**Product**
A foldable camera quadcopter for people flying for the first time, at home and on holiday. It travels in a bag, opens by hand and sends its picture to a phone.

**Buyer and volume**
- The buyer supplies a large retail chain and renegotiates every year. It wants quick, repeatable assembly and parts that a second source can make.
- 100,000 aircraft a year.

**Size and mass**
- Folded, it fits the buyer's carrying case: 160 × 120 × 75 mm inside.
- Open, with rotors turning: at most 380 mm wide and 330 mm long.
- Below 250 g at take-off, the limit of the lightest weight class.

**Flight**
- Rated 3.7 V and 26 W, with 12 minutes of flight per charge.
- Full lift at least 1.3 times its weight on a half-used battery.
- Holds its place in a room, where there is no satellite signal.
- Control to 100 m from the buyer's 2.4 GHz handset; picture to 50 m.

**Picture**
- 720p forward view.
- The view can be set before take-off, anywhere from level to straight down, and it stays there in flight.

**Battery**
- Comes out by hand, so that users can carry spares.
- Charges within 3 hours from a 5 V, 1 A supply through the buyer's micro-USB lead.

**Use and abuse**
- Dry rooms and calm days outdoors.
- Still flies after a 1 m drop on to a hard floor.
- The user can change a damaged rotor with one small screwdriver.

**Maker**
A general maker of toys and small electronics, with plastics, metalworking, machining, printing, rubber and electronics shops, and outside suppliers for castings, springs, cut sheet, motors, cells and standard parts.

---

**What 250 g and 12 minutes ask of the rotors**

My mass budget is 47 g for shells and camera yoke, 20 g for boards and cameras, 49 g for the battery, 4 × 14 g for arms and 4 × 3 g for propellers: 184 g. The rated estimate is 170 g, so I size lift on the heavier figure. Each rotor then hovers at 0.184 × 9.81 / 4 = 0.45 N.

The open size leaves room for large rotors, and they save power. Ideal hover power is T^1.5 / √(2ρA): 1.6 W for a 140 mm rotor and 2.9 W for a 75 mm one. I take 140 mm. Front and rear rotor axes are 156 mm apart, which leaves nearly 16 mm between the discs.

**A small motor needs a gear**

The rating gives one lithium cell. An 8.5 × 16 mm coreless brushed motor, 55,000 rpm free at 3.7 V, yields 3.7 / 5,760 = 0.64 mN·m per ampere. The rotor needs an estimated 5 mN·m at 5,400 rpm in a hover. Driven directly, that is 7.8 A, and 7.8² × 0.36 Ω = 22 W of heat in each motor. Direct drive loses.

A nine-tooth pinion on a 48-tooth gear gives 5.33 to 1. The motor then supplies 0.94 mN·m, about 1.5 A before friction. At full throttle on a half-used cell I estimate 2.6 A, 8 mN·m and 0.69 N per rotor. The controller limits each motor to 3 A, or about 9 mN·m at the rotor.

The gear is acetal, module 0.3. The steel shaft runs in two oiled bronze bushes, 2 × 4 × 3 mm. A washer and clip under the lower bush carry the thrust into the arm. A hexagon drives gear and propeller by form, so the gear's light press fit on the shaft need not carry the torque.

**Folding four long arms beside a short body**

The hinges on each side are 64 mm apart, and the arms are about 83 mm long. Folded toward each other at one height, they would overlap over the whole 64 mm between the hinges and have to lie side by side, which widens the package. I put the front arms 31 mm higher instead. The front pair folds back and the rear pair forward, one above the other. The folded rear blades reach 33 mm above the ground, and the front arms' undersides are at 37 mm.

The high front pods need legs, 36 mm long with their soft tips. The rear stands on two feet moulded into the belly. The front legs pass behind the rear hinges, so the rear arms fold first.

The blades swing freely on pivots 8 mm from the rotor axis. Spinning throws them open, and they lie back along the arms for packing.

**Holding an arm open without tools**

A screw-tightened friction hinge would need setting and would drift with wear. Each arm instead ends in a ring with two notches, and a stainless leaf spring, 0.3 × 3.5 mm over an 18 mm span, clicks into them. Between notches it bends 0.95 mm, which takes about 12 N. The stress is 12 × 18 / 4 / 0.0525 = about 1,000 MPa, so the strip must be spring-hard. I estimate 1.4 N at the pod to unlatch.

Full thrust on a half-used cell puts 0.69 × 84 = 58 N·mm on the hinge. In a front arm, spigot and upper journal share it about 8 mm apart, at 7 N each. An O-ring presses the ring on to its seat.

The four wires cross the ring beside its post. Their outlet swings evenly to both sides of the inboard direction, so the free loop in the body is as long folded as open.

**A battery that slides in at the tail**

A belly hatch would take the floor that the downward camera and the vents need. The pack slides in from behind, and its end closes the body. The 60 mm cell is centred at y = 4 mm, level with the midpoint between front and rear rotors, so the heaviest item sits under the lift.

The cell has 1.4 mm above it to swell. The latch is a 1.5 mm tongue moulded in the case. Freeing its barb takes 1.0 mm of lift, 14.5 mm from the root: 1.5 × 1.5 × 1.0 / 14.5² = 1.1% strain. A fin stops the tongue against the battery board before it bends much further.

**Seeing forward, holding still**

A servo would add mass and leads for a view that need only change before take-off, so the user sets it by hand. The camera housing turns between two cheeks, and two O-rings squeezed from 1.2 to 0.9 mm hold the angle. Stops allow 5° up to 104° down.

Satellite positioning fails indoors, so a second camera in the belly measures drift and a barometer holds height. The flight board sits under the top shell with a 31 mm wire antenna, a quarter wave at 2.4 GHz. The video board sits above the belly vents.

**Mouldings at 100,000 a year**

Nearly every structural piece is injection-moulded ABS. Thermoformed shells would need their bosses, hinge seats and ribs added afterwards. Walls are mostly 1.1 mm, the body's flanks 1.2 mm, with 0.6 to 1.5° of draft on most faces. Arms, covers and most shells open along one direction, so two-plate moulds make them. Only the body shell, nose, yoke and legs need slides.

Blades are polypropylene, which bends in a strike. Lamp domes are polycarbonate and foot tips TPE. The shafts are turned from 3 mm stainless hexagon bar, and the springs are stamped and formed from strip.

Bought parts include motors with pinions, bushes, cell, cameras, connectors, O-rings and clips. The 58 thread-forming screws are all 1.4 mm, in three lengths.

**Building and servicing it**

Each arm is built aside: bushes, shaft with gear, washer and clip, cap, motor from below, then lamp and cover, and a leg on the front ones. The battery bay and flight board go into the body shell, followed by nose, rear arms, front arms and button. The top shell closes them in, all but the rear arms, which the belly shell holds.

Camera, yoke and video board go on to the belly shell. The link lead is plugged in while the belly is open, and then the belly is screwed on. Propellers and battery come last. One M1.6 screw frees a whole propeller.

**Check against the brief**

- Folded size: met, about 143 × 108 × 64 mm against 160 × 120 × 75 mm, the width set by the rear blades.
- Open size: met, about 340 × 296 mm against 380 × 330 mm.
- Mass: met, 170 g rated and 184 g by the budget; to be weighed.
- Rating and 12 minutes: to be tested. 26 W at 3.7 V is 7 A, which uses 1.4 of the cell's 1.6 Ah in 12 minutes.
- Lift: to be tested. 4 × 0.69 / 1.81 gives 1.5 against 1.3.
- Holding place, and both radio ranges: to be tested.
- 720p and tilt: met by the chosen module and by the stops. Holding the angle in flight is to be tested.
- Battery removal: met, by the thumb latch.
- Charging: 1.6 Ah at 0.8 A is 2 hours plus the final taper; to be tested. The lid has an opening for the micro-USB plug, but the socket isn't in the model yet.
- Dry use: met; nothing is sealed. Flight on calm days outdoors is to be tested.
- 1 m drop: to be tested.
- Rotor change: met, one screw.
- 100,000 a year: the processes suit it; tooling and assembly are not costed. Quick assembly and second sources aren't shown: they need a timed trial build and other makers' offers.

Weak spots still open, to be settled before release:
- The arm connectors are rated 3 A, exactly the motor current limit, and only with AWG 22 wire. The motors have AWG 26, so a stronger connector is needed.
- The detent spring works near the limit of hard strip. Full-hard 301 yields at about 965 MPa, so it needs a harder temper or a thinner leaf.
- In a front arm's ring, about 0.7 mm of wall remains behind the lower part of each notch. A wider ring or shallower notches must thicken it.
- Radial play of about 0.1 mm at each front hinge bearing could let the pod rise 2 mm if the O-ring yields. Its preload must be worked out against the 58 N·mm.
- The motors' brushes wear, and their life is untested. The buyer has yet to say how many hours it wants.

design.py (build123d, millimetres) builds the pieces and their assembly, and ends with product, the parts list, where each made piece names the folder of its shop programs. Its other words: bodies: what moves as one, the first standing still; joins: how the copies of a body hold; joints: a tree, each at 0 in the pose drawn; after: joints that move first; holds_by: the pair that keeps a setting, or hand, or load; stops: copies that meet at the end of a range; couples: gears, screws, belts and cables; followers: pushed along until they touch; cables: drawn only; order: each copy with the way it comes from, and how far; show: about six seconds of the product at work; comes_out: pulls right out; limbs: a latch, tab or flap that bends as part of its piece; yearly: how many are made in a year; spec: the ratings, loads, sizes and flows of such a product; drives: what moves each axis; balances: it walks, flies, swims or balances. Part 1 of 3:

FILE: design.py
"""Folding camera quadcopter. The nose points to -y, and the aircraft's left side is +x."""
import functools
import math

from build123d import *


# ---------------------------------------------------------------- mouldings and screws
WALL = 1.1
FLANK = 1.2  # the tall side walls of the body
DRAFT, BOSS_DRAFT = 1.0, 0.6
SHUT_OFF = 4  # degrees from the pull, where the mould's halves shut on each other
PLAY = 0.2
COVE, RIB_COVE = WALL / 2, 0.3  # the radius of the inside corners between walls
PILOT_D, CLEAR_D, HEAD_BORE_D = 1.1, 1.6, 3.2  # for 1.4 mm thread-forming screws
POST_D, CUP_D = 3.4, 5.2  # the boss that takes the thread, and the one that takes the head
SHORT, MIDDLE, LONG = 4, 5, 6  # screw lengths

# ---------------------------------------------------------------- body
BELLY_Z, SEAM_Z, DECK_Z, RIM_Z = 6.0, 13.0, 19.3, 47.8
DECK_TOP = DECK_Z + WALL
TAIL_Y, TAIL_HALF = 46.0, 21.6  # where the battery's tail takes over from the shells
# z, front y, half width at the bow, at the waist and at the stern, stern y
KEEL_ROWS = [(BELLY_Z, -33.6, 16.0, 17.2, 16.0, 50.4), (7.0, -34.4, 17.4, 18.8, 17.4, 51.6), (8.5, -34.8, 18.2, 19.7, 18.3, 52.2), (SEAM_Z, -35.7, 18.7, 20.4, 19.0, 52.4)]
HULL_ROWS = [KEEL_ROWS[-1], (21.0, -37.8, 19.3, 21.4, 19.8, 52.6), (33.0, -42.0, 19.7, 22.4, 20.4, 52.9), (RIM_Z, -48.0, 20.1, 23.0, 20.8, 53.3)]
WAIST_Y = (-20.0, 24.0)
CHIN_Z, CHIN_Y, CHIN_SLOPE, CHIN_HALF, CHEEK_SLOPE = 33.3, -44.0, 11.5, 14.0, 3.5
HEAD_TOP = [(15.6, -71.7), (29.0, -61.0), (30.8, -44.0), (30.8, -16.5), (20.0, -1.0)]
HEAD_LOW = [(14.7, -69.6), (28.4, -59.1), (30.3, -44.0), (30.3, -16.8), (19.5, -1.3)]
HEAD_EDGE_R = 1.4
TOP_PLAN = [*((*corner, HEAD_EDGE_R) for corner in HEAD_TOP[:4]), (23.0, -5.3, 3), (23.0, WAIST_Y[1], 60), (21.3, TAIL_Y, 0.6)]
# y, height on the centre line, half width where the crown comes down to its edge, height there
CROWN_ROWS = [(-76, 49.2, 34, 48.4), (-60, 51.0, 34, 48.2), (-42, 52.6, 34, 48.2), (-24, 53.4, 33.5, 48.4), (-6, 53.6, 29, 48.5), (12, 53.5, 25, 48.6), (30, 53.0, 24, 48.6), (50, 51.6, 22, 48.5)]
EAR_PLAN = [(14.5, 5.0, 1), (24.0, 24.0, 1.5), (35.8, 32.2, 3), (37.8, 39.0, 4), (35.0, 46.8, 3), (25.5, 54.2, 3), (14.5, 51.3, 0.6)]
EAR_TOP_Z, EAR_SLOPE, EAR_ROOT_X, EAR_FLOOR_Z = 26.6, 20.0, 22.0, 10.0
FOOT_AT, FOOT_HALF, FOOT_BLEND = (23.2, 47.9), (1.6, 4.1), 0.7
GUSSET_ROWS = [(28.2, [(21.3, -7.0), (21.8, -5.9), (21.8, -5.2), (21.3, -4.6)]), (CHIN_Z + 0.3, [(21.6, -14.0), (23.8, -8.8), (23.4, -7.2), (21.6, -4.6)])]  # blends each shoulder's end into the flank

NOSE_SCREWS, SHOULDER_SCREWS = [(12.0, -66.0)], [(23.5, -42.3)]
BELLY_SCREWS = [(16.2, -30.0), (17.5, 3.0)]
TOP_SCREWS = [(7.0, 43.5)]  # reached through the belly and the deck, with the battery out
BAY_SCREWS = [(18.5, -12.0), (18.5, 28.0)]
NOSE_SEAT_Z, SHOULDER_SEAT_Z, TOP_SEAT_Z, BELLY_SEAT_Z = 41.0, 40.0, 41.2, SEAM_Z - WALL
NOSE_BACK_Y, NOSE_LIFT = -57.8, 1.3
LAMP_AT, LAMP_WELL_Y, LAMP_WELL_HALF, LAMP_SEAT = (24.0, 42.9), -60.2, 2.1, 2.2  # x and z of a nose lamp
LAMP_BACK_Y = LAMP_WELL_Y + LAMP_SEAT + 1
GATE_TAB = (26.0, LAMP_WELL_Y + LAMP_SEAT - 0.2)  # x and rear y of the tab on a lamp's funnel that the nose is gated through, in the hollow of the top shell
LAMP_MOUTH = [(17.8, 41.3), (27.2, 39.9), (27.4, 46.3), (17.6, 46.7)]  # x and z of its recess
BUTTON_AT, BUTTON_D, BUTTON_TOP_Z = (0, -11.0), 12.4, 53.7
BUTTON_SEAT_Z, BUTTON_PLAY, BUTTON_TRAVEL = 51.8, 0.5, 0.25  # the button lies on the switch, with play under its seat

PANEL_HALF, PANEL_DEPTH = 13.6, 0.7  # the sunk panels of the belly
PANELS_Y = [(-15.0, -4.0), (-2.0, 3.4)]
TRAY_ROWS = [(BELLY_Z, PANEL_HALF, 5.2, 37.6), (8.6, 10.6, 15.5, 35.0)]  # z, half width, front y, rear y
LONG_VENTS_Y, LONG_VENT = (0.8, 10.4), (13.6, 1.4)
SHORT_VENTS_Y, SHORT_VENT, SHORT_VENT_PITCH = (21.4, 30.0), (1.4, 4.6), 5.8
STERN_VENT_Y = 46.0
EYE_AT, EYE_Z = (0, -10.6), 8.0  # the belly camera, and the face that it stands on

# ---------------------------------------------------------------- arms; x runs out from the hinge, and z = 0 is the underside of the pod
FRONT = dict(hinge=(25.5, -26.4), z=36.4, open=-31, fold=117, length=83.6, offset=-5.3, width=11.5, top=11.2, root_z=1.0, screws=(20.0, 47.8), hub=81)
REAR = dict(hinge=(30.0, 38.0), z=5.5, open=32, fold=-120, length=82.5, offset=0.0, width=12.8, top=13.6, root_z=4.7, screws=(13.0, 46.4), hub=-84)
ARM_Z, ARM_DRAFT, ARM_EDGE = 1.0, 1.5, 0.7
KNEE_X, STEP_X = 9.0, 17.0  # where the front arm turns in to its ring, and the rear arm steps up over its ear
RING_BORE, RING_WALL, HINGE_POST_D, JOURNAL_D, LEAD_IN = 8.9, 1.9, 4.4, 4.8, 0.4
# The wires cross the ring beside the post. Their outlet swings evenly about the inboard direction, so they are as long folded as open
INLET_W, OUTLET_W, GATE_H, WIRE_R = 3.6, 2.4, 3.5, 3.05
FRONT["inlet"], REAR["inlet"] = -42, -28
SEAT_R, FRONT["spigot"], REAR["spigot"] = (3.4, 4.35, 5.6), 2.0, 1.2  # the seat under a ring, and the height of its spigot
HINGE_RING, SQUEEZE = (4.5, 1.5), 0.14  # O-ring, bore and cord: it presses the arm on to its seat
FRONT["horn_x"], REAR["horn_x"] = 2.7, 5.3  # the cover's horns end here, clear of the radii beside the ring
RIB_PITCH, RIB_Z = 10.0, 3.9  # the zigzag in the channel
MOTOR_WIRE, POD_LAMP_WIRE, WIRE_GRIP, WIRE_LANES = 1.0, 0.6, 0.1, (3.85, 3.0)  # over the insulation, how far a stepped rib presses into it, and where the wires lie
NOTCH_R, NOTCH_DEPTH = 1.5, 0.6
SPRING_T, SPRING_W, SPRING_HALF, SPRING_BEND_R, SPRING_ANGLE, SPRING_LEG, SPRING_BITE = 0.3, 3.5, 9.0, 1.2, 50, 0.6, 0.35
SPRING_HOOK, SPRING_TAIL, HOOK_GRIP = 100, 0.4, 0.1  # each end wraps round a post and is sprung on to it, so the leaf stays put until its arm comes
SPRING_RISE = 2 * (SPRING_BEND_R + SPRING_T / 2) * (1 - math.cos(math.radians(SPRING_ANGLE))) + SPRING_LEG * math.sin(math.radians(SPRING_ANGLE))
SPRING_NOSE = 2 * (SPRING_BEND_R + SPRING_T / 2) * math.sin(math.radians(SPRING_ANGLE)) + SPRING_LEG * math.cos(math.radians(SPRING_ANGLE))
FRONT["spring_z"], REAR["spring_z"] = 43.6, 15.0  # above the wires, and below the notches' lead-in
KEEPER_D, TIE_T = 2.6, 1.6  # the boss that keeps a spring on its post, and the rib that braces the post
POD_R, POD_TOP_R, POD_TOP = 10.3, 9.95, 13.6
LUG_X, LUG_D, LUG_Z, LUG_SEAT_Z = 12.2, 5.2, (-3.0, 8.0), -1.7
ARM_VENT_X, ARM_VENT, ARM_VENT_PITCH, ARM_VENTS = -20.0, (4.6, 0.65), 1.65, 5
DOME_R, DOME_FLANGE_R, DOME_TIP_R, DOME_Z = 7.9, 8.9, 4.8, -4.6
DOME_FLAT_Y = 8.4  # a flat on the flange leaves room for the gate's vestige
LAMP_BOARD_D, LAMP_BOARD_Z, LAMP_PAD, THIN_BOARD = 8.0, -1.5, (-2.2, 1.1), 0.8
LEG_TOP, LEG_LOW = (6.2, POD_R, 5.0), (6.9, 9.5, 4.6)  # inner x, outer x, half width
TENON_PLAN, TENON_H, TENON_DRAFT, TENON_PLAY = [(LEG_TOP[0], 3.9), (8.0, 3.9), (9.1, 1.3)], 9.0, 1.7, 0.05  # the leg's root in the pod, half of it
TIP_H = 2.5
TIP_TENON, TIP_GRIP, TIP_BARB = (0.6, 3.0, 1.6), 0.2, 0.2

# ---------------------------------------------------------------- rotor drive, about the rotor axis
MODULE, GEAR_TEETH, PINION_TEETH, SHIFT, BACKLASH = 0.3, 48, 9, 0.35, 0.1
MOTOR_X = -MODULE * (GEAR_TEETH + PINION_TEETH) / 2
MOTOR_D, MOTOR_L, MOTOR_Z, MOTOR_SHAFT_D = 8.5, 16.0, -1.2, 1.0  # 8516 coreless motor
MOTOR_TOP = MOTOR_Z + MOTOR_L
WELL_R, WELL_END_X, WELL_Z, WIRE_GROOVE = 5.4, -16.8, -3.1, (3.2, 0.9)  # the bump under the motor holds the wires and a moulded floor
MOTOR_LEAD_Z = 0.9  # the leads leave the side of the motor's end cap
SOCKET_Z, TOWER_Z, TOWER_D = 5.0, 3.4, 6.2
CRUSH_RIB, CRUSH_LAND = 1.4, 2.9  # four ribs of this width grip the motor in its socket
AIR_SLOTS = [(45, 2.4, 7.2, POD_TOP + 1), (143, 2.0, 5.6, 8.4)]  # between the ribs they bare the can: angle, width, reach, top
BUSH, BUSH_PROUD = (2.0, 4.0, 3.0), 0.15  # bore, outside, length
BUSH_Z = (POD_TOP + BUSH_PROUD - BUSH[2], TOWER_Z - BUSH_PROUD)
PRESS, TIGHT = 0.06, 0.09
GEAR_Z, GEAR_FACE, GEAR_HUB_D, GEAR_HUB_Z, GEAR_RIM_R, SPOKES = 15.1, 1.2, 5.8, 13.8, 5.6, 5
GATE_AT, GATE_POCKET = (2.5, 30), (1.3, 0.3)  # the gear's gate, by radius and angle, is sunk in the top of its hub: across and deep
GEAR_TIGHT, GEAR_PLAY, GEAR_RELIEF = 0.02, 0.02, 0.3  # the gear is pressed lightly on the journal, up to the hexagon, which drives it by its form
SHAFT_D, HEX_AF, SHAFT_Z, HEX_Z, SHAFT_TOP = 1.96, 3.0, 1.3, 14.7, 23.6
CLIP_Z, GROOVE_D, GROOVE_W = 2.2, 1.5, 0.5  # for DIN 6799 size 1.5, as wide as the narrowest tool
HUB_SCREW_D, HUB_SCREW_L, HUB_THREAD, TAP_DRILL, TAP_ROOM = 1.6, 5, 4.8, 1.25, 1.2  # M1.6
CAP_TOP, CAP_VENT_W, CAP_VENTS = 18.0, 2.6, range(-126, 127, 42)
CAP_SCREW_X, CAP_TAIL_Z, CAP_TAIL_HALF = -15.6, FRONT["top"], 2.1  # the motor is pressed up against a collar of the cap

# ---------------------------------------------------------------- propeller
HUB_Z, HUB_FLOOR, HUB_TOP, HUB_HALF, HUB_W = 18.4, 20.8, 25.8, 12.2, 8.4
PIVOT_X, PIVOT_D, HUB_BOSS_D, HUB_SEAT_Z = 8.0, 3.2, 5.6, 19.7
PIVOT_MARK = (3.2, 2.2, 0.2)  # the ring over each pivot: outside, inside, depth
ROOT_Z, ROOT_T, ROOT_R = 22.2, 2.6, 3.8
BLADE_SWING = 122  # until the blade meets its hub
FRONT["stowed"], REAR["stowed"] = (-6, 96, -87), (-33, -78, 111)  # hub and blade angles for folding
# radius, leading edge y, trailing edge y, height of the chord over the root, pitch angle, thickness, camber
BLADE_ROWS = [(13.6, 3.3, -3.3, 0, 0, 2.2, 0), (16, 4.0, -4.6, 0.3, 10, 2.0, 0.1), (20, 6.0, -8.6, 1.2, 19, 1.6, 0.6), (27, 7.8, -12.4, 2.0, 19, 1.3, 1.2), (38, 7.6, -11.2, 2.5, 15, 1.2, 1.1), (52, 6.4, -8.2, 3.0, 12, 1.1, 0.8), (64, 5.0, -5.4, 3.5, 10, 1.0, 0.5), (68.5, 4.0, -4.3, 3.7, 9, 1.0, 0.3), (70, 2.2, -3.2, 3.8, 9, 1.0, 0.1)]
BLADE_EDGE = 0.7  # the thinnest moulded land, at both edges

# ---------------------------------------------------------------- camera; its z is the line of sight
PIVOT, TILT, TILT_RANGE = (0, -57.0, 20.5), 12, (-5, 104)
BARREL_R, BARREL_HALF, LENS_D, FACE_Z = 8.5, 11.4, 8.6, 11.0
SNOUT_ROWS = [(3.0, 9.8, 7.7), (FACE_Z, 7.8, 6.9)]  # z, half width, half height
CAMERA_SCREWS, MODULE_Z, MODULE_HALF = [(7.8, 4.6), (-7.8, -4.6)], 3.6, 5.5
CHEEK_X, COVER_X, PIN_D, PIN_IN_X = 12.3, 13.5, 5.0, 9.8
CHEEK_BORE, HOLDER_HALF = 7.8, 4.3  # the bore passes the friction ring and the camera's plug; the lens holder is square
DISC_R, DISC_RIM, DISC_TOP_R, DISC_TOP, STAY_TOP = 9.3, 1.9, 5.9, 5.1, 2.8
STAY_PLAN = [(0, 8.2), (16.8, 6.7), (18.8, 0.5), (20.9, -7.2), (0, -8.9)]  # behind and above the pivot
COVER_SCREW, COVER_SEAT = (-4.7, -4.5), 2.9
BRIDGE_Z, BRIDGE_Y, YOKE_SCREWS = (17.3, 18.4), (-48.45, -26.0), [(8.0, -28.6)]
SKIRT_Y, LINK_NOTCH_HALF, YOKE_WEBS_X = -34.8, 3.6, (4.4, 11.3)
FRICTION_RING = (4.8, 1.2)  # O-ring, bore and cord

# ---------------------------------------------------------------- battery and boards
CELL, CELL_Y, CELL_Z = (30, 60, 9), -26.0, 22.2  # 903060 pouch cell, taped to the floor with 1.4 free above it to swell
CASE_HALF, CASE_Y, CASE_Z, CASE_SEAM_Z = 16.3, -32.7, 20.6, 32.6
CASE_CORNER, CASE_CHIN, CHEEK_RAMP, GUIDE_PLAY, GUIDES_Y = 2.5, 1.5, 2.5, 0.15, (-27.0, 1.0, 41.0)  # lead-ins on the pack's nose, the arch and the guides
CELL_WALLS_Y = (CELL_Y - 0.8, CELL_Y + CELL[1] + 0.8)  # flat walls take the cell in a crash, and part it from the board's solder joints
GRIP_Y, GRIP_H, GRIP_Z, LEDGE = (48.6, 50.8, 53.0), 0.9, (23.5, 41.0), (7.0, 11.5, 55.6, 18.2)  # finger ribs on the tail; the pull ledge under it: from x, to x, y, z
# z, half width at the front and at the back, back y, corner radius
TAIL_LOW = [(CASE_Z, 19.4, 14.2, 56.4, 4), (22.2, 20.2, 15.0, 57.6, 4.5), (CASE_SEAM_Z, 20.9, 15.8, 59.0, 5)]
TAIL_HIGH = [TAIL_LOW[-1], (37.0, 20.7, 15.6, 58.75, 4.9), (41.0, 20.5, 15.4, 58.35, 4.8), (44.0, 20.2, 15.15, 57.7, 4.5), (47.0, 19.5, 14.65, 56.3, 4), (49.3, 18.0, 13.6, 54.2, 3.2), (50.7, 15.0, 11.5, 52.2, 2.5), (51.4, 11.5, 9.0, 50.4, 2)]
HOOD_Y, HOOD_HALF, HOOD_TOP = 33.5, 15.4, 39.6
CASE_SCREWS = [(9.5, -29.3, 27.5), (13.2, 51.0, CASE_SEAM_Z)]  # x, y, and z where the halves' bosses meet
LATCH_Y, LATCH_HALF, LATCH_T, LATCH_LIFT = (35.5, 55.0), 5.0, 1.5, 5.5
LATCH_STOP_Y, LATCH_STOP_Z = 52.0, 30.4  # a fin on the tongue meets the battery board before the tongue yields
BARB_Y, BARB, BARB_PLAY = 50.0, 1.2, 0.35
PACK_BOARD_Z, PACK_PINS, PACK_RESTS = 32.0, [(11.2, 45.0)], [(9.1, 55.0)]
PACK_BOARD_PLAN = [(13.6, 34.8, 1), (13.6, 47.6, 1), (10.4, 47.6, 1), (10.4, 57.4, 1)]
MATE_Y, MATE_GAP, BLADE_PITCH, FUNNEL = 32.3, 0.4, 5.0, 0.5  # the battery connector's mating face
ROOF_Z, ROOF_Y = 33.9, (CASE_Y - 1.2, 32.0)
ARCH_HALF, ARCH_Y = HOOD_HALF + 0.4, (26.0, 40.2, 45.9)  # over the battery's hood: where its cheeks begin, and its shelf
BOARD_Z, BOARD_T, BOARD_SCREWS = 37.2, 1.0, [(13.0, -16.0), (13.0, 17.6)]
BOARD_PLAN = [(16.0, -35.0, 2), (16.0, 21.0, 1), (8.0, 21.0, 1), (8.0, 31.9, 1)]
BOARD_TOP = BOARD_Z + BOARD_T
BOARD_HOLE_D = 1.7
SOCKETS = {"front": (12.0, -26.4), "rear": (12.0, 8.4)}
SOCKET, SOCKET_PITCH, PLUGGED_H = (3.8, 12.5, 6.0), 2.5, 8.1  # JST EH, four ways
LINK_AT, LAMP_PADS_AT, LAMP_PAD_PITCH, BAROMETER_AT = (0, -31.6), (5.6, -33.3), 2.4, (0, 17.6)
CELL_LEAD_X, CELL_PADS_Y, CHARGE_LAMP_X = 6.5, {1: 40.6, -1: 51.2}, 6.2  # plus lies on the left
THERMISTOR_AT, THERMISTOR, THERMISTOR_PITCH = (10.4, 37.3), (3.6, 25, 0.5), 1.8  # a film on the cell's top, with its pins in the board
ANTENNA_AT, ANTENNA_D, ANTENNA_L, ANTENNA_RISE, ANTENNA_TURN = (-14.5, -12.6), 0.8, 31, 10.0, 62  # a quarter wave of insulated wire
SWITCH_BODY, SWITCH_H = 3.5, 7.0  # 6 x 6 x 7 tact switch
VIDEO_Z, VIDEO_Y, VIDEO_HALF, VIDEO_SCREWS = 12.8, (-4.0, 40.0), 14.0, [(11.4, 10.0)]
VIDEO_PLAN = [(VIDEO_HALF, VIDEO_Y[0], 1), (VIDEO_HALF, VIDEO_Y[1], 1)]
BAROMETER_FOAM, CELL_FOAM, PAD_R = (8, 8, 4), (22, 40, 0.5), 1.5
BAROMETER_WINDOW, FOAM_SQUEEZE = 4.0, 0.25  # the sensor stands free in the window, a hood on the top shell closes it, and it breathes through the open-cell foam
VIDEO_SOCKETS = {"front camera": (8.9, -0.6), "link": (0, -0.6), "belly camera": (-8.9, -0.6)}
LEAD_SOCKET, LEAD_MOUTH, LEAD_PLUG = (3.0, 4.25, 2.9), -2.6, (2.0, 2.0, 2.8)  # JST SH: the socket, its mouth, and what stands out of the plug; the widths are over those of the pin row
LEAD_PITCH, LEAD_WAYS = 1.0, {"Lead": 4, "Camera": 5, "Flow": 3}  # the link, the front camera and the belly camera differ in their ways, so each plug fits its own socket only


# ================================================================ modelling helpers
def tan(degrees):
    return math.tan(math.radians(degrees))


def polar(radius, degrees, centre=(0, 0)):
    return centre[0] + radius * math.cos(math.radians(degrees)), centre[1] + radius * math.sin(math.radians(degrees))


def both(points):
    """Places on the left side, and their mirror images on the right."""
    return [(side * x, y) for x, y in points for side in (1, -1)]


def closed(half):
    """An outline from its left half."""
    return [*half, *((-p[0], *p[1:]) for p in reversed(half))]


def box_plan(x0, x1, y0, y1):
    return [(x0, y0), (x1, y0), (x1, y1), (x0, y1)]


def outline(points, r=0.0, inset=0.0, z=0.0):
    """A level sketch through corners (x, y) or (x, y, radius), drawn in by inset."""
    if sum(a[0] * b[1] - a[1] * b[0] for a, b in zip(points, [*points[1:], points[0]])) < 0:
        points = points[::-1]
    corners = []
    for k, p in enumerate(points):
        before, here, after = (Vector(q[0], q[1], z) for q in (points[k - 1], p, points[(k + 1) % len(points)]))
        u, v = (here - before).normalized(), (after - here).normalized()
        turn = math.atan2(u.cross(v).Z, u.dot(v))
        inward = Vector(-u.Y - v.Y, u.X + v.X).normalized()
        here += inward * (inset / math.cos(turn / 2))
        radius = p[2] if len(p) > 2 else r
        if radius:
            radius = max(radius - math.copysign(1, turn) * inset, 0.2)
            reach, rise = radius * math.tan(abs(turn) / 2), radius * (1 / math.cos(turn / 2) - 1)
            corners.append((here - u * reach, here + inward * math.copysign(rise, turn), here + v * reach))
        else:
            corners.append((here,))
    edges = []
    for corner, following in zip(corners, [*corners[1:], corners[0]]):
        edges += [Edge.make_three_point_arc(*corner)] if len(corner) > 1 else []
        edges.append(Edge.make_line(corner[-1], following[0]))
    return Face(Wire(edges))


def lofted(sketches, ruled=True):
    return Solid.make_loft([s.outer_wire() for s in sketches], ruled)


def drafted(points, z0, z1, r=0.0, inset=0.0, draft=DRAFT):
    """The outline at z0, drawn to z1 and narrowing on the way."""
    return lofted([outline(points, r, inset, z0), outline(points, r, inset + abs(z1 - z0) * tan(draft), z1)])


def peg(at, d, z0, z1, draft=DRAFT):
    """A round boss or core pin, d across at z0 and narrowing toward z1."""
    plane, high = Plane((*at, z0), x_dir=(1, 0, 0), z_dir=(0, 0, 1 if z1 > z0 else -1)), abs(z1 - z0)
    return Solid.make_cone(d / 2, d / 2 - high * tan(draft), high, plane) if draft else Solid.make_cylinder(d / 2, high, plane)


def brick(x0, x1, y0, y1, z0, z1):
    return Solid.make_box(abs(x1 - x0), abs(y1 - y0), abs(z1 - z0), Plane((min(x0, x1), min(y0, y1), min(z0, z1))))


def turned(profile, at=(0, 0)):
    """A solid of revolution about an upright axis, from (radius, z) corners."""
    return Solid.revolve(Face(Wire.make_polygon([(r, 0, z) for r, z in profile])), 360, Axis.Z).moved(Pos(*at))


def boss(at, d, tip, root):
    """A boss or counterbore that is d across at its tip and widens toward its root."""
    return peg(at, d, tip, root, -BOSS_DRAFT)


def head_bore(at, mouth, seat):
    """The counterbore and the clearance hole for a screw whose head bears at seat."""
    return boss(at, HEAD_BORE_D, seat, mouth) + peg(at, CLEAR_D, seat, seat + math.copysign(WALL + 0.05, seat - mouth), 0)


def pilot(at, mouth, tip):
    """The pilot hole for a screw whose point reaches tip, with a lead-in."""
    way, lean = math.copysign(1, tip - mouth), abs(tip - mouth) / 2 * tan(DRAFT)
    return turned([(0, mouth - way), (0.75, mouth - way), (0.75, mouth), (PILOT_D / 2 + lean, mouth + way * 0.3), (PILOT_D / 2 - lean, tip + way * 0.6), (0, tip + way * 0.6)], at)


def rib(a, b, z0, z1, thick=WALL):
    """A wall from a to b, that thick at its free edge z1."""
    along = (Vector(*b) - Vector(*a)).normalized()
    side = Vector(-along.Y, along.X) * (thick / 2)
    return drafted([tuple(p)[:2] for p in (Vector(*a) - side, Vector(*b) - side, Vector(*b) + side, Vector(*a) + side)], z1, z0, draft=-BOSS_DRAFT)


def clipped(features, skin):
    """Bosses and ribs, ended inside the wall that they stand on."""
    return [solid for feature in features for solid in (feature & skin).solids()]


def inside_corners(part, angle=60):
    """The edges where two faces meet in a hollow, by more than that angle."""
    normals, corners = {}, ShapeList()
    for face in part.faces():
        for edge in face.edges():
            normal = face.normal_at(edge @ 0.5)
            if edge in normals and normal.get_angle(normals[edge]) > angle and normal.cross(normals[edge]).dot(edge % 0.5) < 0:
                corners.append(edge)
            normals[edge] = normal
    return corners


def corners_at(part, z):
    """The inside corners that lie on the floor or roof at that height, or end on it."""
    return inside_corners(part, 35).filter_by(lambda edge: any(abs(end.Z - z) < 0.01 for end in edge.vertices()))


def roots_at(part, z, angle=80):
    """The inside corners that lie on the floor at that height."""
    return inside_corners(part, angle).filter_by(Plane.XY).filter_by_position(Axis.Z, z - 0.01, z + 0.01)


def coved(room, end):
    """A room with a radius all round its floor (0) or its roof (-1)."""
    return room.fillet(COVE, room.faces().sort_by(Axis.Z)[end].edges())


def pair(*features):
    """Features of the left side, and their mirror images."""
    return [solid for feature in features for solid in (feature, feature.mirror(Plane.YZ))]


def above(solid, plane):
    """What lies on the side of the plane that its normal points to."""
    return solid - Solid.make_box(600, 600, 300, Plane(plane.from_local_coords((-300, -300, -300)), plane.x_dir, plane.z_dir))


# ================================================================ the skin of the body
def hull_plan(row, inset=0.0, lift=0.0):
    z, front, bow, waist, stern, back = row
    return outline(closed([(bow, front, 2.4), (waist, WAIST_Y[0], 40), (waist, WAIST_Y[1], 60), (stern, back, 2.4)]), inset=inset, z=z + lift)


@functools.cache
def keel(inset=0.0):
    """The belly up to its seam; with inset, the room inside it."""
    lifts = (inset, inset * 0.7, inset * 0.3, 0)
    shares = (0.5, 0.75, 1, 1)
    return lofted([hull_plan(row, inset * share, lift) for row, share, lift in zip(KEEL_ROWS, shares, lifts)])


@functools.cache
def hull(inset=0.0):
    """The body's flanks, from the belly seam to the rim."""
    return lofted([hull_plan(row, inset) for row in HULL_ROWS], ruled=False)


def chin_planes(lift=0.0):
    """The facets under the nose: the middle ramp and one on each side."""
    ramp = Plane((0, CHIN_Y, CHIN_Z + lift), x_dir=(1, 0, 0), z_dir=(0, tan(CHIN_SLOPE), 1))
    return [ramp, *(Plane((side * CHIN_HALF, CHIN_Y, CHIN_Z + lift), z_dir=(-side * tan(CHEEK_SLOPE), tan(CHIN_SLOPE), 1)) for side in (1, -1))]


@functools.cache
def head(inset=0.0):
    """The nose and the shoulders that carry the front arms."""
    solid = lofted([outline(closed(HEAD_LOW), inset=inset, z=CHIN_Z + inset), outline(closed(HEAD_TOP), inset=inset, z=RIM_Z)])
    for plane in chin_planes(inset):
        solid = above(solid, plane)
    solid = solid.solid()
    if inset:
        return solid
    underside = [f for f in solid.faces() if f.normal_at().Z < -0.9]
    creases = [e for e in solid.edges() if sum(any(e.is_same(x) for x in f.edges()) for f in underside) == 2]
    return solid.fillet(HEAD_EDGE_R, [e for e in solid.edges() if e not in creases and e.center().Z < RIM_Z - 0.1])


@functools.cache
def crown(drop=0.0):
    """All that lies under the curved top of the body."""
    sections = []
    for y, top, half, edge in CROWN_ROWS:
        shares = [(-1.4, 2.4), (-1, 1), (-0.75, 0.46), (-0.4, 0.11), (0, 0), (0.4, 0.11), (0.75, 0.46), (1, 1), (1.4, 2.4)]
        points = [Vector(u * half, y, top - drop - fall * (top - edge)) for u, fall in shares]
        feet = [points[-1], Vector(points[-1].X, y, 30), Vector(points[0].X, y, 30), points[0]]
        sections.append(Wire([Edge.make_spline(points, parameters=[u for u, _ in shares]), *(Edge.make_line(a, b) for a, b in zip(feet, feet[1:]))]))
    return Solid.make_loft(sections)


@functools.cache
def lower_ear(inset=0.0):
    """The left rear hinge block, below the belly seam."""
    rows = [(BELLY_Z + inset, 2.2 + inset * 0.5), (7.0 + inset * 0.7, 0.9 + inset * 0.75), (8.5 + inset * 0.3, 0.25 + inset), (SEAM_Z, 0.15 + inset)]
    return lofted([outline(EAR_PLAN, inset=drawn, z=z) for z, drawn in rows])


@functools.cache
def upper_ear(inset=0.0):
    """The left rear hinge block, above the belly seam; its top slopes down to the tip."""
    rows = [(SEAM_Z, 0.15), (DECK_Z + 0.5, 0.0), (30.0, 1.6)]
    roof = Plane((EAR_ROOT_X, 0, EAR_TOP_Z - inset * 1.1), z_dir=(-tan(EAR_SLOPE), 0, -1))
    return above(lofted([outline(EAR_PLAN, inset=drawn + inset, z=z) for z, drawn in rows]), roof).solid()


# ================================================================ arm hinges in the body
def on_arm(arm, x, y, angle=None):
    """Where a point of the left arm lies in plan, with the arm open or at that angle."""
    return polar(math.hypot(x, y), math.degrees(math.atan2(y, x)) + (arm["open"] if angle is None else angle), arm["hinge"])


def arm_side(arm, x, side, folded=False):
    """A point just clear of the left arm's flank, where a stop may stand."""
    return on_arm(arm, x, arm["offset"] + side * (arm["width"] / 2 + 0.04), arm["open"] + arm["fold"] * folded)


def seat_z(arm):
    """The underside of the arm's ring."""
    return arm["z"] + arm["root_z"]


def hinge_screw_z(arm):
    return seat_z(arm) - 0.8


def thrust_ribs(arm, turn):
    """Four ribs round the pivot post, which squeeze the O-ring on to the arm."""
    z = arm["z"] + arm["top"] + HINGE_RING[1] * (1 - SQUEEZE)
    return [rib(polar(4, a, arm["hinge"]), polar(4, a + 180, arm["hinge"]), z + 9, z, 1.4) for a in (turn, turn + 90)]


def spring_x(arm):
    """The back of the detent spring."""
    return arm["hinge"][0] - (arm["width"] / 2 - NOTCH_DEPTH - SPRING_BITE + SPRING_RISE + SPRING_T - (arm["spring_z"] + SPRING_W / 2 - seat_z(arm)) * tan(BOSS_DRAFT))


def hinge_seat(arm, floor):
    """The seat and spigot that the ring turns on."""
    inner, spigot, outer = SEAT_R
    top, high, lean = seat_z(arm) - 0.02, arm["spigot"], 0.06
    profile = [(inner - lean, floor), (outer + lean, floor), (outer, top), (spigot, top), (spigot - 0.02, top + high - 0.3), (spigot - 0.25, top + high), (inner + 0.02, top + high)]
    return turned(profile, arm["hinge"])


def seat_flare(arm, floor):
    """The radius round the foot of a seat."""
    r = SEAT_R[2] + COVE
    return turned([(r - WALL, floor - 0.2), (r, floor - 0.2), (r, floor + COVE), (r - WALL, floor + COVE)], arm["hinge"]) - Solid.make_torus(r + 0.02, COVE, Plane((*arm["hinge"], floor + COVE - 0.02)))


def pivot_post(arm, root):
    """The post that the ring's journal turns on, with a lead-in at its tip."""
    r, tip = HINGE_POST_D / 2, hinge_screw_z(arm) + WALL
    return turned([(0, tip), (r - LEAD_IN, tip), (r, tip + 2 * LEAD_IN), (r + (root - tip) * tan(BOSS_DRAFT), root), (0, root)], arm["hinge"])


def spring_posts(arm):
    return [(spring_x(arm) - SPRING_BEND_R, arm["hinge"][1] + side * (SPRING_HALF + HOOK_GRIP)) for side in (1, -1)]


def spring_pegs(arm, tip, root):
    """Two posts that the detent spring is hooked over."""
    return [boss(at, 2 * SPRING_BEND_R - 0.1, tip, root) for at in spring_posts(arm)]


def spring_keepers(arm, tip, root):
    """Two bosses of the other shell, which stand over the spring's edge at its posts."""
    return [boss((x + SPRING_BEND_R / 2, y), KEEPER_D, tip, root) for x, y in spring_posts(arm)]


def battery_guide(y):
    """A rib that slants in from the flank, and steers the pack on to its connector."""
    x = CASE_HALF + GUIDE_PLAY
    return drafted([(x, y - 1.2), (x + 0.4, y - 1.2), (x + 6, y + 4.4), (x + 6, y + 6), (x, y)], CASE_SEAM_Z - 2, DECK_Z + 0.5, draft=-BOSS_DRAFT)


def front_slot():
    """The room in the left shoulder that the front arm swings through; its end walls are the stops."""
    plan = [arm_side(FRONT, KNEE_X - 1, -1), arm_side(FRONT, 40, -1), arm_side(FRONT, 32, 1, True), arm_side(FRONT, 6, 1, True), FRONT["hinge"]]
    return drafted(plan, seat_z(FRONT) - PLAY, RIM_Z + 1, draft=-DRAFT)


REAR_SLOT = [(21.3, 25.6), arm_side(REAR, 12.2, -1, True), arm_side(REAR, 32, -1, True), (55, 20), arm_side(REAR, 28, 1), arm_side(REAR, 1.2, 1), (25.0, 47.0), (24.2, 49.0), (20.4, 49.0), (20.65, 30.5)]
PILLAR_ROOM = [(27.6, 45.8), (31.6, 47.9), (25.2, 52.8), (24.6, 51.2)]


def ear_pockets():
    """What is cored out of the left upper ear, from below."""
    inside = drafted(box_plan(EAR_ROOT_X + 0.8, 45, 20, 60), DECK_Z - 0.5, 30) & upper_ear(WALL)
    pillar = drafted(PILLAR_ROOM, SEAM_Z - 0.5, 30, r=0.6)
    return [*clipped([drafted(REAR_SLOT, DECK_Z - 0.5, 30, inset=0.05), pillar], inside), *clipped([pillar], brick(0, 45, 20, 60, 0, DECK_Z))]


def battery_way():
    return drafted(box_plan(-TAIL_HALF, TAIL_HALF, TAIL_Y, 70), DECK_TOP, RIM_Z + 1, draft=-BOSS_DRAFT)


# ================================================================ body shell
def nose_room(clear=0.0):
    """The part of the head that the nose takes."""
    back = Plane((0, NOSE_BACK_Y + clear, RIM_Z), x_dir=(1, 0, 0), z_dir=(0, -1, tan(2)))
    solid = above(brick(-60, 60, -100, -50, 30, RIM_Z + 1), back)
    for plane in chin_planes(NOSE_LIFT - clear):
        solid = above(solid, plane)
    return solid


def chin_edges(room):
    """The edges round the floor of the room in the head."""
    facets = room.faces().filter_by(lambda face: face.normal_at().Z < -0.9)
    return room.edges().filter_by(lambda edge: sum(edge in face.edges() for face in facets) == 1)


def body_bores():
    """The counterbores under the nose and the shoulders."""
    seats = ((NOSE_SCREWS, NOSE_SEAT_Z), (SHOULDER_SCREWS, SHOULDER_SEAT_Z), ([FRONT["hinge"]], hinge_screw_z(FRONT)))
    return [head_bore(at, CHIN_Z - 0.5, z) for places, z in seats for at in both(places)]


def make_body_shell():
    with BuildPart() as shell:
        add([hull(), head()])
        fillet(roots_at(shell.part, CHIN_Z, 60), COVE)
        add(pair(upper_ear(), lofted([outline(plan, z=z) for z, plan in GUSSET_ROWS])))
        # the room above the deck, and the skirt below it
        add([coved((hull(FLANK) & brick(-40, 40, -80, 70, DECK_TOP, RIM_Z + 1)).solid(), 0), head(WALL).fillet(COVE, chin_edges(head(WALL)))], mode=Mode.SUBTRACT)
        add(coved(lofted([hull_plan(KEEL_ROWS[-1], WALL, -0.1), hull_plan(KEEL_ROWS[-1], WALL + 0.1, DECK_Z - SEAM_Z)]), -1), mode=Mode.SUBTRACT)
        # the battery's way in, the nose's place, and the rear hinge pockets
        add([battery_way(), nose_room(0.05)], mode=Mode.SUBTRACT)
        add(pair(drafted(REAR_SLOT, DECK_Z, SEAM_Z - 1, draft=-DRAFT)), mode=Mode.SUBTRACT)
        add(pair(*ear_pockets()), mode=Mode.SUBTRACT)
        # shoulders: screw cups, hinge seats and stop walls
        shoulder = [boss(NOSE_SCREWS[0], CUP_D, NOSE_SEAT_Z + WALL, CHIN_Z), boss(SHOULDER_SCREWS[0], CUP_D, SHOULDER_SEAT_Z + WALL, CHIN_Z),
                    rib(SHOULDER_SCREWS[0], arm_side(FRONT, KNEE_X + 0.5, -1), CHIN_Z, SHOULDER_SEAT_Z + WALL, CUP_D - 1),
                    rib(arm_side(FRONT, KNEE_X - 0.5, -1), arm_side(FRONT, 15, -1), CHIN_Z, RIM_Z - PLAY, 2.4), rib(arm_side(FRONT, 7, 1, True), arm_side(FRONT, 19, 1, True), CHIN_Z, RIM_Z - PLAY, 2.4)]
        add(pair(*clipped(shoulder, head(WALL * 0.7))))
        add(pair(front_slot()), mode=Mode.SUBTRACT)
        seat = above(hinge_seat(FRONT, CHIN_Z + WALL - 0.2) + seat_flare(FRONT, CHIN_Z + WALL), Plane((FRONT["hinge"][0] - 4.8, 0, CHIN_Z + WALL), z_dir=(1, 0, -tan(DRAFT))))  # it ends on the flank's top
        add(pair(*clipped([boss(FRONT["hinge"], CUP_D, hinge_screw_z(FRONT) + WALL, CHIN_Z), seat], head(WALL / 4))))
        fillet(roots_at(shell.part, CHIN_Z + WALL).filter_by(GeomType.CIRCLE).filter_by(lambda edge: edge.length > 2 * math.pi * CUP_D / 2), RIB_COVE)  # the grooves inside the seats
        cups = inside_corners(shell.part).filter_by_position(Axis.Z, CHIN_Z + WALL - 0.1, CHIN_Z + 2 * WALL)
        fillet(cups.filter_by(lambda edge: math.dist((abs(edge.center().X), edge.center().Y), SHOULDER_SCREWS[0]) < CUP_D / 2 + 0.1), COVE)  # the feet of the shoulders' cups
        # on the deck: posts for the front springs and the bay, battery guides, and rails with ramped ends
        guides = [battery_guide(y) for y in GUIDES_Y]
        posts = [feature for x, y in BAY_SCREWS for feature in (boss((x, y), POST_D, ROOF_Z, DECK_Z + 0.5), rib((x, y), (24, y), DECK_Z + 0.5, ROOF_Z - 1))]
        ties = [rib((x, y), (end, y), DECK_Z + 0.5, FRONT["spring_z"] - 0.1, TIE_T) for (x, y), end in zip(spring_posts(FRONT), (24.9, 23.2))]
        add(pair(*clipped([*spring_pegs(FRONT, FRONT["spring_z"] + SPRING_W, DECK_Z + 0.5), *ties, *guides, *posts], hull(WALL / 2)), *clipped(ties, head(WALL * 0.7))))
        add(pair(above(brick(7.2, 8.4, -26, TAIL_Y + 6, DECK_TOP - 0.1, CASE_Z - 0.05), Plane((0, TAIL_Y + 5, DECK_TOP), z_dir=(0, -tan(5), -1)))))
        # under the deck: posts for the belly, the rear pivots with their thrust ribs, and the posts of the rear springs
        add([boss(at, POST_D + 0.6, SEAM_Z, DECK_Z + 0.5) for at in both(BELLY_SCREWS)])
        add(pair(*clipped([rib(BELLY_SCREWS[0], (24, BELLY_SCREWS[0][1]), DECK_Z + 0.5, SEAM_Z, POST_D)], hull(WALL / 2))))
        pivot = [pivot_post(REAR, 30), *thrust_ribs(REAR, 0)]
        add(pair(*clipped(spring_pegs(REAR, REAR["spring_z"], 30), upper_ear(WALL / 2)), *(rib((19.6, y), (x, y), DECK_Z + 0.5, REAR["spring_z"] + 0.1, TIE_T) for x, y in spring_posts(REAR))))
        add(pair(*clipped(pivot, upper_ear(WALL / 2) + brick(25, 35, 33, 43, 5, SEAM_Z + 1))))
        # openings in the deck: yoke and leads, rear arm plugs, driver holes, and the latch's window
        add([drafted(box_plan(-13.4, 13.4, -35.2, -26.6), DECK_Z - 1, DECK_TOP + 1, r=1, draft=-DRAFT), drafted(box_plan(-15.3, 15.3, -40, -33), BRIDGE_Z[1], SEAM_Z - 1, draft=-DRAFT)], mode=Mode.SUBTRACT)
        with BuildSketch(Plane.XY.offset(DECK_Z - COVE)):
            with Locations(*both([(16.2, 15.0)])):
                RectangleRounded(5.8, SOCKET[1] + 0.5, 1)
            with Locations(*both(TOP_SCREWS)):
                Circle(HEAD_BORE_D / 2 + PLAY)
            with Locations((0, BARB_Y + BARB_PLAY)):
                Rectangle(2 * LATCH_HALF - 1.6, 4, align=(Align.CENTER, Align.MAX))
        extrude(amount=COVE + WALL + 0.3, mode=Mode.SUBTRACT)
        add(body_bores(), mode=Mode.SUBTRACT)
        add([*(pilot(at, SEAM_Z, BELLY_SEAT_Z + LONG) for at in both(BELLY_SCREWS)), *(pilot(at, ROOF_Z, ROOF_Z + WALL - MIDDLE) for at in both(BAY_SCREWS)),
             *(pilot(at, hinge_screw_z(REAR) + WALL, hinge_screw_z(REAR) + LONG) for at in both([REAR["hinge"]]))], mode=Mode.SUBTRACT)
    return shell.part


# ================================================================ top shell, button and nose
def top_skin(inset=0.0):
    return (drafted(closed(TOP_PLAN), RIM_Z - inset, 56, inset=inset, draft=6) & crown(inset)).solid()


def make_top_shell():
    with BuildPart() as shell:
        add(top_skin())
        fillet([e for e in shell.faces().sort_by(SortBy.AREA)[-1].edges()], 0.5)
        add(top_skin(WALL), mode=Mode.SUBTRACT)
        # place, tip of the post, and point of the screw
        posts = [(NOSE_SCREWS[0], NOSE_SEAT_Z + 2 * WALL, NOSE_SEAT_Z + LONG), (SHOULDER_SCREWS[0], SHOULDER_SEAT_Z + WALL, SHOULDER_SEAT_Z + LONG),
                 (FRONT["hinge"], hinge_screw_z(FRONT) + WALL, hinge_screw_z(FRONT) + LONG), (TOP_SCREWS[0], TOP_SEAT_Z + WALL, TOP_SEAT_Z + LONG)]
        keepers = spring_keepers(FRONT, FRONT["spring_z"] + SPRING_W + 0.1, 56)
        lip = rib((21.2, -2), (21.2, WAIST_Y[1] - 3), 56, RIM_Z - 1)
        (x, z), y = LAMP_AT, LAMP_BACK_Y + PLAY
        finger = rib((x, y), (x, y + 2.6), 56, z - 1.2)  # behind the nose lamp's flange, between its legs
        add(pair(*clipped([*(pivot_post(FRONT, 56) if at == FRONT["hinge"] else boss(at, POST_D, tip, 56) for at, tip, _ in posts), *thrust_ribs(FRONT, 45), *keepers, lip, finger], crown(WALL / 2))))
        hood_z, bore = BOARD_TOP + BAROMETER_FOAM[2] * (1 - FOAM_SQUEEZE), BUTTON_D / 2 + PLAY
        hood = boss(BAROMETER_AT, BAROMETER_WINDOW + 0.4 + 2 * WALL, hood_z, 56) - peg(BAROMETER_AT, BAROMETER_WINDOW + 0.4, hood_z, 57, BOSS_DRAFT)
        add(clipped([boss(BUTTON_AT, BUTTON_D + 3, BUTTON_SEAT_Z, 56), hood], crown(WALL / 2)))
        add(turned([(0, BUTTON_SEAT_Z - 0.1), (bore + LEAD_IN + 0.1, BUTTON_SEAT_Z - 0.1), (bore, BUTTON_SEAT_Z + LEAD_IN), (bore, 56), (0, 56)], BUTTON_AT), mode=Mode.SUBTRACT)
        add([pilot(at, tip, point) for place, tip, point in posts for at in both([place])], mode=Mode.SUBTRACT)
    return shell.part


def make_power_button():
    r, top, seat, foot = BUTTON_D / 2, BUTTON_TOP_Z, BUTTON_SEAT_Z - BUTTON_PLAY, BOARD_TOP + SWITCH_H
    with BuildPart() as button:
        with BuildSketch(Plane.XZ):
            Polygon((0, top - 1.3), (r - WALL, top - 1.3), (r - WALL + 0.05, seat - WALL), (r + 1.4, seat - WALL), (r + 1.4, seat), (r, seat),
                    (r - 0.05, top - 0.3), (r - 0.4, top), (3.6, top), (3.2, top - 0.25), (0, top - 0.25), align=None)
        revolve(axis=Axis.Z)
        # a cross-shaped stem, whose four prongs centre it on the switch's plunger
        add([rib(polar(3.3, a), polar(3.3, a + 180), top - 1.2, foot - 2) for a in (0, 90)])
        add(turned([(0, foot), (1.78, foot), (1.8, foot - 1.6), (2.2, foot - 2.1), (0, foot - 2.1)]), mode=Mode.SUBTRACT)
    return button.part


def lamp_recess(grow=0.0):
    """The funnel in the left facet of the nose, from its mouth back to the lamp."""
    a, b, c = Vector(*HEAD_TOP[0], RIM_Z), Vector(*HEAD_TOP[1], RIM_Z), Vector(*HEAD_LOW[0], CHIN_Z)
    facet = Plane(a, x_dir=b - a, z_dir=(c - a).cross(b - a))
    on_facet = lambda x, z: facet.to_local_coords(Vector(x, a.Y - ((x - a.X) * facet.z_dir.X + (z - a.Z) * facet.z_dir.Z) / facet.z_dir.Y, z))
    mouth = facet.location * outline([tuple(on_facet(x, z))[:2] for x, z in LAMP_MOUTH], 0.7, -grow, 0.15)
    x, z = LAMP_AT
    floor = Plane.XZ.offset(-LAMP_WELL_Y - grow).location * outline(box_plan(x - LAMP_WELL_HALF, x + LAMP_WELL_HALF, z - LAMP_WELL_HALF, z + LAMP_WELL_HALF), 1.5, -grow)
    return lofted([mouth, floor])


def nose_lug_holes():
    return [peg(at, CLEAR_D, NOSE_SEAT_Z, NOSE_SEAT_Z + 3 * WALL, 0) for at in both(NOSE_SCREWS)]


def gate_tab():
    x, y = GATE_TAB
    return Plane.XZ.offset(-y).location * drafted(box_plan(x - WALL / 2, x + WALL / 2, LAMP_AT[1] + 1.2, RIM_Z + 1), 0, 6, draft=-BOSS_DRAFT)


def make_nose():
    x, y = NOSE_SCREWS[0]
    with BuildPart() as nose:
        add(head())
        add(head(WALL), mode=Mode.SUBTRACT)
        add(nose_room(), mode=Mode.INTERSECT)
        lug = Plane.XZ.offset(-y - 2.2).location * drafted(box_plan(x - 2.2, x + 2.2, NOSE_SEAT_Z + WALL + 0.03, NOSE_SEAT_Z + 2 * WALL - 0.03), 0, 9, draft=-BOSS_DRAFT)
        add(pair(*clipped(clipped([lamp_recess(WALL), lug], head(WALL / 2)), nose_room(-0.05))))
        add(clipped([gate_tab()], head(WALL / 2)))
        add(pair(lamp_recess()), mode=Mode.SUBTRACT)
        with BuildSketch(Plane.XZ.offset(-LAMP_WELL_Y - LAMP_SEAT)):
            with Locations(*both([LAMP_AT])):
                Circle(1.5 + WALL)
        extrude(amount=LAMP_SEAT - WALL / 2)
        with BuildSketch(Plane.XZ.offset(-LAMP_WELL_Y - LAMP_SEAT)):
            with Locations(*both([LAMP_AT])):
                Circle(1.5 - PRESS / 2)  # 3 mm LED
        extrude(amount=LAMP_SEAT + 0.5, mode=Mode.SUBTRACT)
        add(nose_lug_holes(), mode=Mode.SUBTRACT)
    return nose.part

# ================================================================ belly
def belly_sinkings(grow=0.0):
    """The sunk panels and the vent tray; with grow, the bulges that they make inside."""
    panels = [lofted([outline(box_plan(-PANEL_HALF, PANEL_HALF, *span), 0.8, drawn - grow, z + grow) for z, drawn in ((BELLY_Z - 0.3, -0.3), (BELLY_Z + PANEL_DEPTH, PANEL_DEPTH))]) for span in PANELS_Y]
    rows = [(BELLY_Z - 0.3, *TRAY_ROWS[0][1:]), TRAY_ROWS[1]]
    return [*panels, lofted([outline(box_plan(-half, half, y0, y1), 1.2, -grow * 0.5, z + grow) for z, half, y0, y1 in rows])]


def belly_vents():
    slots = [((0, y), LONG_VENT) for y in LONG_VENTS_Y] + [((k * SHORT_VENT_PITCH, y), SHORT_VENT) for k in (-1, 0, 1) for y in SHORT_VENTS_Y] + [((0, STERN_VENT_Y), SHORT_VENT)]
    return [drafted(box_plan(x - w / 2, x + w / 2, y - h / 2, y + h / 2), 10.2, BELLY_Z - 0.5, r=0.3, draft=-DRAFT) for (x, y), (w, h) in slots]


def belly_openings():
    """The camera's window, driver holes and counterbores, all formed from outside."""
    eye = turned([(0, BELLY_Z - 0.5), (4.5, BELLY_Z - 0.5), (2.5, EYE_Z - 0.5), (2.5, EYE_Z + 0.05), (0, EYE_Z + 0.05)], EYE_AT)
    return [eye, *(boss(at, HEAD_BORE_D, EAR_FLOOR_Z + 0.05, BELLY_Z - 0.5) for at in both(TOP_SCREWS)), *(head_bore(at, BELLY_Z - 0.5, BELLY_SEAT_Z) for at in both(BELLY_SCREWS)), *(head_bore(at, BELLY_Z - 0.5, hinge_screw_z(REAR)) for at in both([REAR["hinge"]]))]


def belly_slot():
    return drafted(REAR_SLOT, EAR_FLOOR_Z, SEAM_Z + 1, draft=-DRAFT)


def make_belly_shell():
    floor = BELLY_Z + WALL / 2
    (fx, fy), (fw, fl), (ex, ey) = FOOT_AT, FOOT_HALF, EYE_AT
    with BuildPart() as shell:
        add([keel(), *pair(lower_ear())])
        add([keel(WALL), *pair(lower_ear(WALL))], mode=Mode.SUBTRACT)
        walls = [rib((19.4, REAR_SLOT[0][1]), (25, REAR_SLOT[0][1]), floor, SEAM_Z, 2 * WALL), rib(arm_side(REAR, 1.6, 1), arm_side(REAR, 12, 1), floor, SEAM_Z, 2 * WALL)]
        add(pair(*clipped(walls, lower_ear(WALL / 2))))
        add(pair(belly_slot()), mode=Mode.SUBTRACT)
        # rear hinges with the keepers of their springs, and feet that blend into the belly
        add(pair(hinge_seat(REAR, floor), boss(REAR["hinge"], CUP_D, hinge_screw_z(REAR) + WALL, floor), *spring_keepers(REAR, REAR["spring_z"] - 0.1, floor)))
        rows = ((BELLY_Z + 0.9, 0, FOOT_BLEND + 0.1), (BELLY_Z - 0.05, 0.05, FOOT_BLEND), (BELLY_Z - FOOT_BLEND - 0.2, 0.1, 0), (0.5, 0.4, 0), (0, 0.8, 0))
        add(pair(lofted([outline(box_plan(fx - fw - blend, fx + fw + blend, fy - fl - blend, fy + fl), 1.1 + blend, drawn, z) for z, drawn, blend in rows])))
        # panels, vent tray and the belly camera's pad and pocket
        add(clipped(belly_sinkings(WALL), brick(-20, 20, -30, 45, floor, SEAM_Z)))
        add(belly_sinkings(), mode=Mode.SUBTRACT)
        fillet(roots_at(shell.part, BELLY_Z + WALL, 10).filter_by_position(Axis.Y, TRAY_ROWS[0][2], TRAY_ROWS[0][3] + WALL).filter_by_position(Axis.X, -PANEL_HALF - WALL, PANEL_HALF + WALL), WALL)
        add([drafted(box_plan(ex - 5.4, ex + 5.4, ey - 5.8, ey + 5.4), BELLY_Z + PANEL_DEPTH + 0.1, BELLY_Z, r=1, draft=20), drafted(box_plan(ex - 5.2, ex + 5.2, ey - 5.2, ey + 5.2), floor, EYE_Z + 2, r=1)])
        add(drafted(box_plan(ex - 4.1, ex + 4.1, ey - 4.1, ey + 4.1), EYE_Z, EYE_Z + 3, draft=-DRAFT), mode=Mode.SUBTRACT)
        # screw cups, posts for the yoke and the video board, and the lips that locate the seam
        add(pair(*clipped([*(boss(at, CUP_D, SEAM_Z, floor) for at in BELLY_SCREWS), boss(TOP_SCREWS[0], CUP_D, EAR_FLOOR_Z, floor), rib(YOKE_SCREWS[0], (YOKE_SCREWS[0][0], -40), floor, SEAM_Z - 0.3)], keel(WALL / 2))))
        add([*pair(boss(YOKE_SCREWS[0], POST_D, BRIDGE_Z[0], floor)), *pair(boss(VIDEO_SCREWS[0], POST_D, VIDEO_Z, BELLY_Z + 1.6))])
        add([*pair(boss((VIDEO_HALF - 1.4, VIDEO_Y[1] - 0.9), 2.0, VIDEO_Z, floor)), *pair(boss((VIDEO_HALF - 1.0, VIDEO_Y[0] + 1), 2.0, VIDEO_Z, BELLY_Z + 0.8))])
        add(pair(*clipped([rib((17.4, y), (19.2, y), floor, SEAM_Z + 1.4) for y in (-16.0, -6.0)], keel(WALL / 2) + brick(-25, 25, -20, 0, 10, 20))))
        # radii in the grooves inside the hinge seats, at the roots of posts, cups, seats and ribs, and on the panels
        fillet(roots_at(shell.part, BELLY_Z + WALL).filter_by(lambda edge: edge.is_closed and abs(edge.arc_center.X) > REAR["hinge"][0] - 1), RIB_COVE)
        fillet(roots_at(shell.part, BELLY_Z + WALL).filter_by(lambda edge: edge.length > 1 and abs(edge.center().Y - REAR_SLOT[0][1]) > 2 * WALL), COVE)
        fillet(inside_corners(shell.part, 80).filter_by_position(Axis.Z, BELLY_Z + WALL + 0.05, EYE_Z - 0.1).filter_by(Plane.XY).filter_by(lambda edge: abs(edge.center().X) < PANEL_HALF / 2), COVE)
        add([*belly_vents(), *belly_openings()], mode=Mode.SUBTRACT)
        add([*(pilot(at, BRIDGE_Z[0], BRIDGE_Z[1] - MIDDLE) for at in both(YOKE_SCREWS)), *(pilot(at, VIDEO_Z, VIDEO_Z + THIN_BOARD - SHORT) for at in both(VIDEO_SCREWS))], mode=Mode.SUBTRACT)
    return shell.part


def under_arch(front):
    return drafted(box_plan(-ARCH_HALF, ARCH_HALF, front, 60), ROOF_Z, TOP_SEAT_Z)


def under_ramp():
    """The lead-in under the rear ends of the arch's cheeks."""
    back, long = ARCH_Y[2], 1.6 * CHEEK_RAMP
    return above(brick(-20, 20, back - long - 1, back + 1, ROOF_Z - 0.2, TOP_SEAT_Z), Plane((0, back, ROOF_Z + CHEEK_RAMP), z_dir=(0, CHEEK_RAMP, -long)))


def arch_slope():
    """The front edges of the arch's cheeks."""
    (start, front, _), top = ARCH_Y, TOP_SEAT_Z + WALL
    return Plane((0, front - 0.5, top), x_dir=(1, 0, 0), z_dir=(0, top - ROOF_Z - WALL, start - front + 0.5))


def arch():
    """Two cheeks and a shelf over the battery's hood; the top shell's tail is screwed to it."""
    (start, front, back), top, half = ARCH_Y, TOP_SEAT_Z + WALL, ARCH_HALF + WALL
    solid = above(drafted(box_plan(-half, half, start, back), ROOF_Z, top), arch_slope()) - under_arch(20) - under_ramp()
    solid -= drafted(box_plan(0.12 - ARCH_HALF, ARCH_HALF - 0.12, 20, front), TOP_SEAT_Z - 0.3, top + 1, draft=-DRAFT)
    return solid + rib((0.2 - half, front + WALL / 2 + 0.1), (half - 0.2, front + WALL / 2 + 0.1), top - 0.1, top + 2.8)


def make_battery_bay():
    top, half = ROOF_Z + WALL, CASE_HALF
    with BuildPart() as bay:
        with BuildSketch(Plane.XY.offset(ROOF_Z)):
            add(outline(closed([(half, ROOF_Y[0]), (half, ROOF_Y[1]), (7.2, ROOF_Y[1]), (7.2, 21)]), 1))
            with Locations(*both([(x - 2, y) for x, y in BAY_SCREWS])):
                SlotCenterToCenter(4, 4.2)
            with Locations(*both(BAY_SCREWS)):
                Circle(CLEAR_D / 2, mode=Mode.SUBTRACT)
            with Locations((0, 6.0), (0, -22.6)):
                RectangleRounded(15, 8, 2, mode=Mode.SUBTRACT)
            with Locations(*both(SOCKETS.values())):
                RectangleRounded(3.2, SOCKET[1] - 2.5, 1, mode=Mode.SUBTRACT)
        extrude(amount=WALL)
        add(pair(drafted(box_plan(3, 12, CASE_Y - 1.17, CASE_Y - 0.03), ROOF_Z + 0.1, CASE_SEAM_Z - 5, draft=BOSS_DRAFT)))  # the battery's stops
        add([*(boss(at, POST_D, BOARD_Z, top - 0.1) for at in both(BOARD_SCREWS)), boss(BUTTON_AT, 2.4, BOARD_Z, top - 0.1), arch()])
        add([*(peg(at, CLEAR_D, TOP_SEAT_Z - 1, TOP_SEAT_Z + 2, 0) for at in both(TOP_SCREWS)), *(pilot(at, BOARD_Z, ROOF_Z) for at in both(BOARD_SCREWS))], mode=Mode.SUBTRACT)
    return bay.part


def tail(rows, inset=0.0, ruled=True):
    """The battery's end, which closes the body; with inset, the room in it."""
    sketches = []
    for z, front, back, y, r in rows:
        face_y, rise = TAIL_Y + 0.3 + abs(z - CASE_SEAM_Z) * tan(DRAFT), (z - CASE_SEAM_Z) / max(abs(row[0] - CASE_SEAM_Z) for row in rows)
        sketches.append(outline(closed([(front, face_y, 0.6 + max(inset, 0)), (back, y, r)]), inset=inset, z=z - inset * rise))
    return lofted(sketches) if ruled else lofted(sketches[:3], False) + lofted(sketches[2:], False)  # the flanks, and the crown over them


def case_plan():
    """The pack's outline, with a lead-in on both front corners."""
    return closed([(CASE_HALF - CASE_CORNER, CASE_Y, 1.6), (CASE_HALF, CASE_Y + 1.5 * CASE_CORNER, 1.6), (CASE_HALF, TAIL_Y + 5, 1.6)])


def case_tub(inset=0.0):
    chin = Plane((0, CASE_Y + CASE_CHIN, CASE_Z), z_dir=(0, 1, 1)).offset(inset)
    return above(drafted(case_plan(), CASE_SEAM_Z, CASE_Z + inset, inset=inset, draft=BOSS_DRAFT), chin).solid()


def grip_ribs(rows, end):
    """Finger ribs on both flanks of the tail, from the seam to that height."""
    return pair(*clipped([rib((12, y), (24, y), CASE_SEAM_Z, end) for y in GRIP_Y], tail(rows, -GRIP_H)))


def case_hood(inset=0.0):
    return drafted(box_plan(-HOOD_HALF, HOOD_HALF, HOOD_Y, TAIL_Y + 5), CASE_SEAM_Z, HOOD_TOP - inset, r=1.6, inset=inset)


def case_bores():
    return [head_bore((side * x, y), CASE_Z - 0.5, z - WALL) for x, y, z in CASE_SCREWS for side in (1, -1)]


def latch_slot():
    """The gap round the latch's tongue."""
    return brick(-LATCH_HALF - 1, LATCH_HALF + 1, LATCH_Y[0], 62, CASE_Z - 2, CASE_Z + 2.8) - brick(-LATCH_HALF, LATCH_HALF, LATCH_Y[0] - 1, LATCH_Y[1], 0, 40)
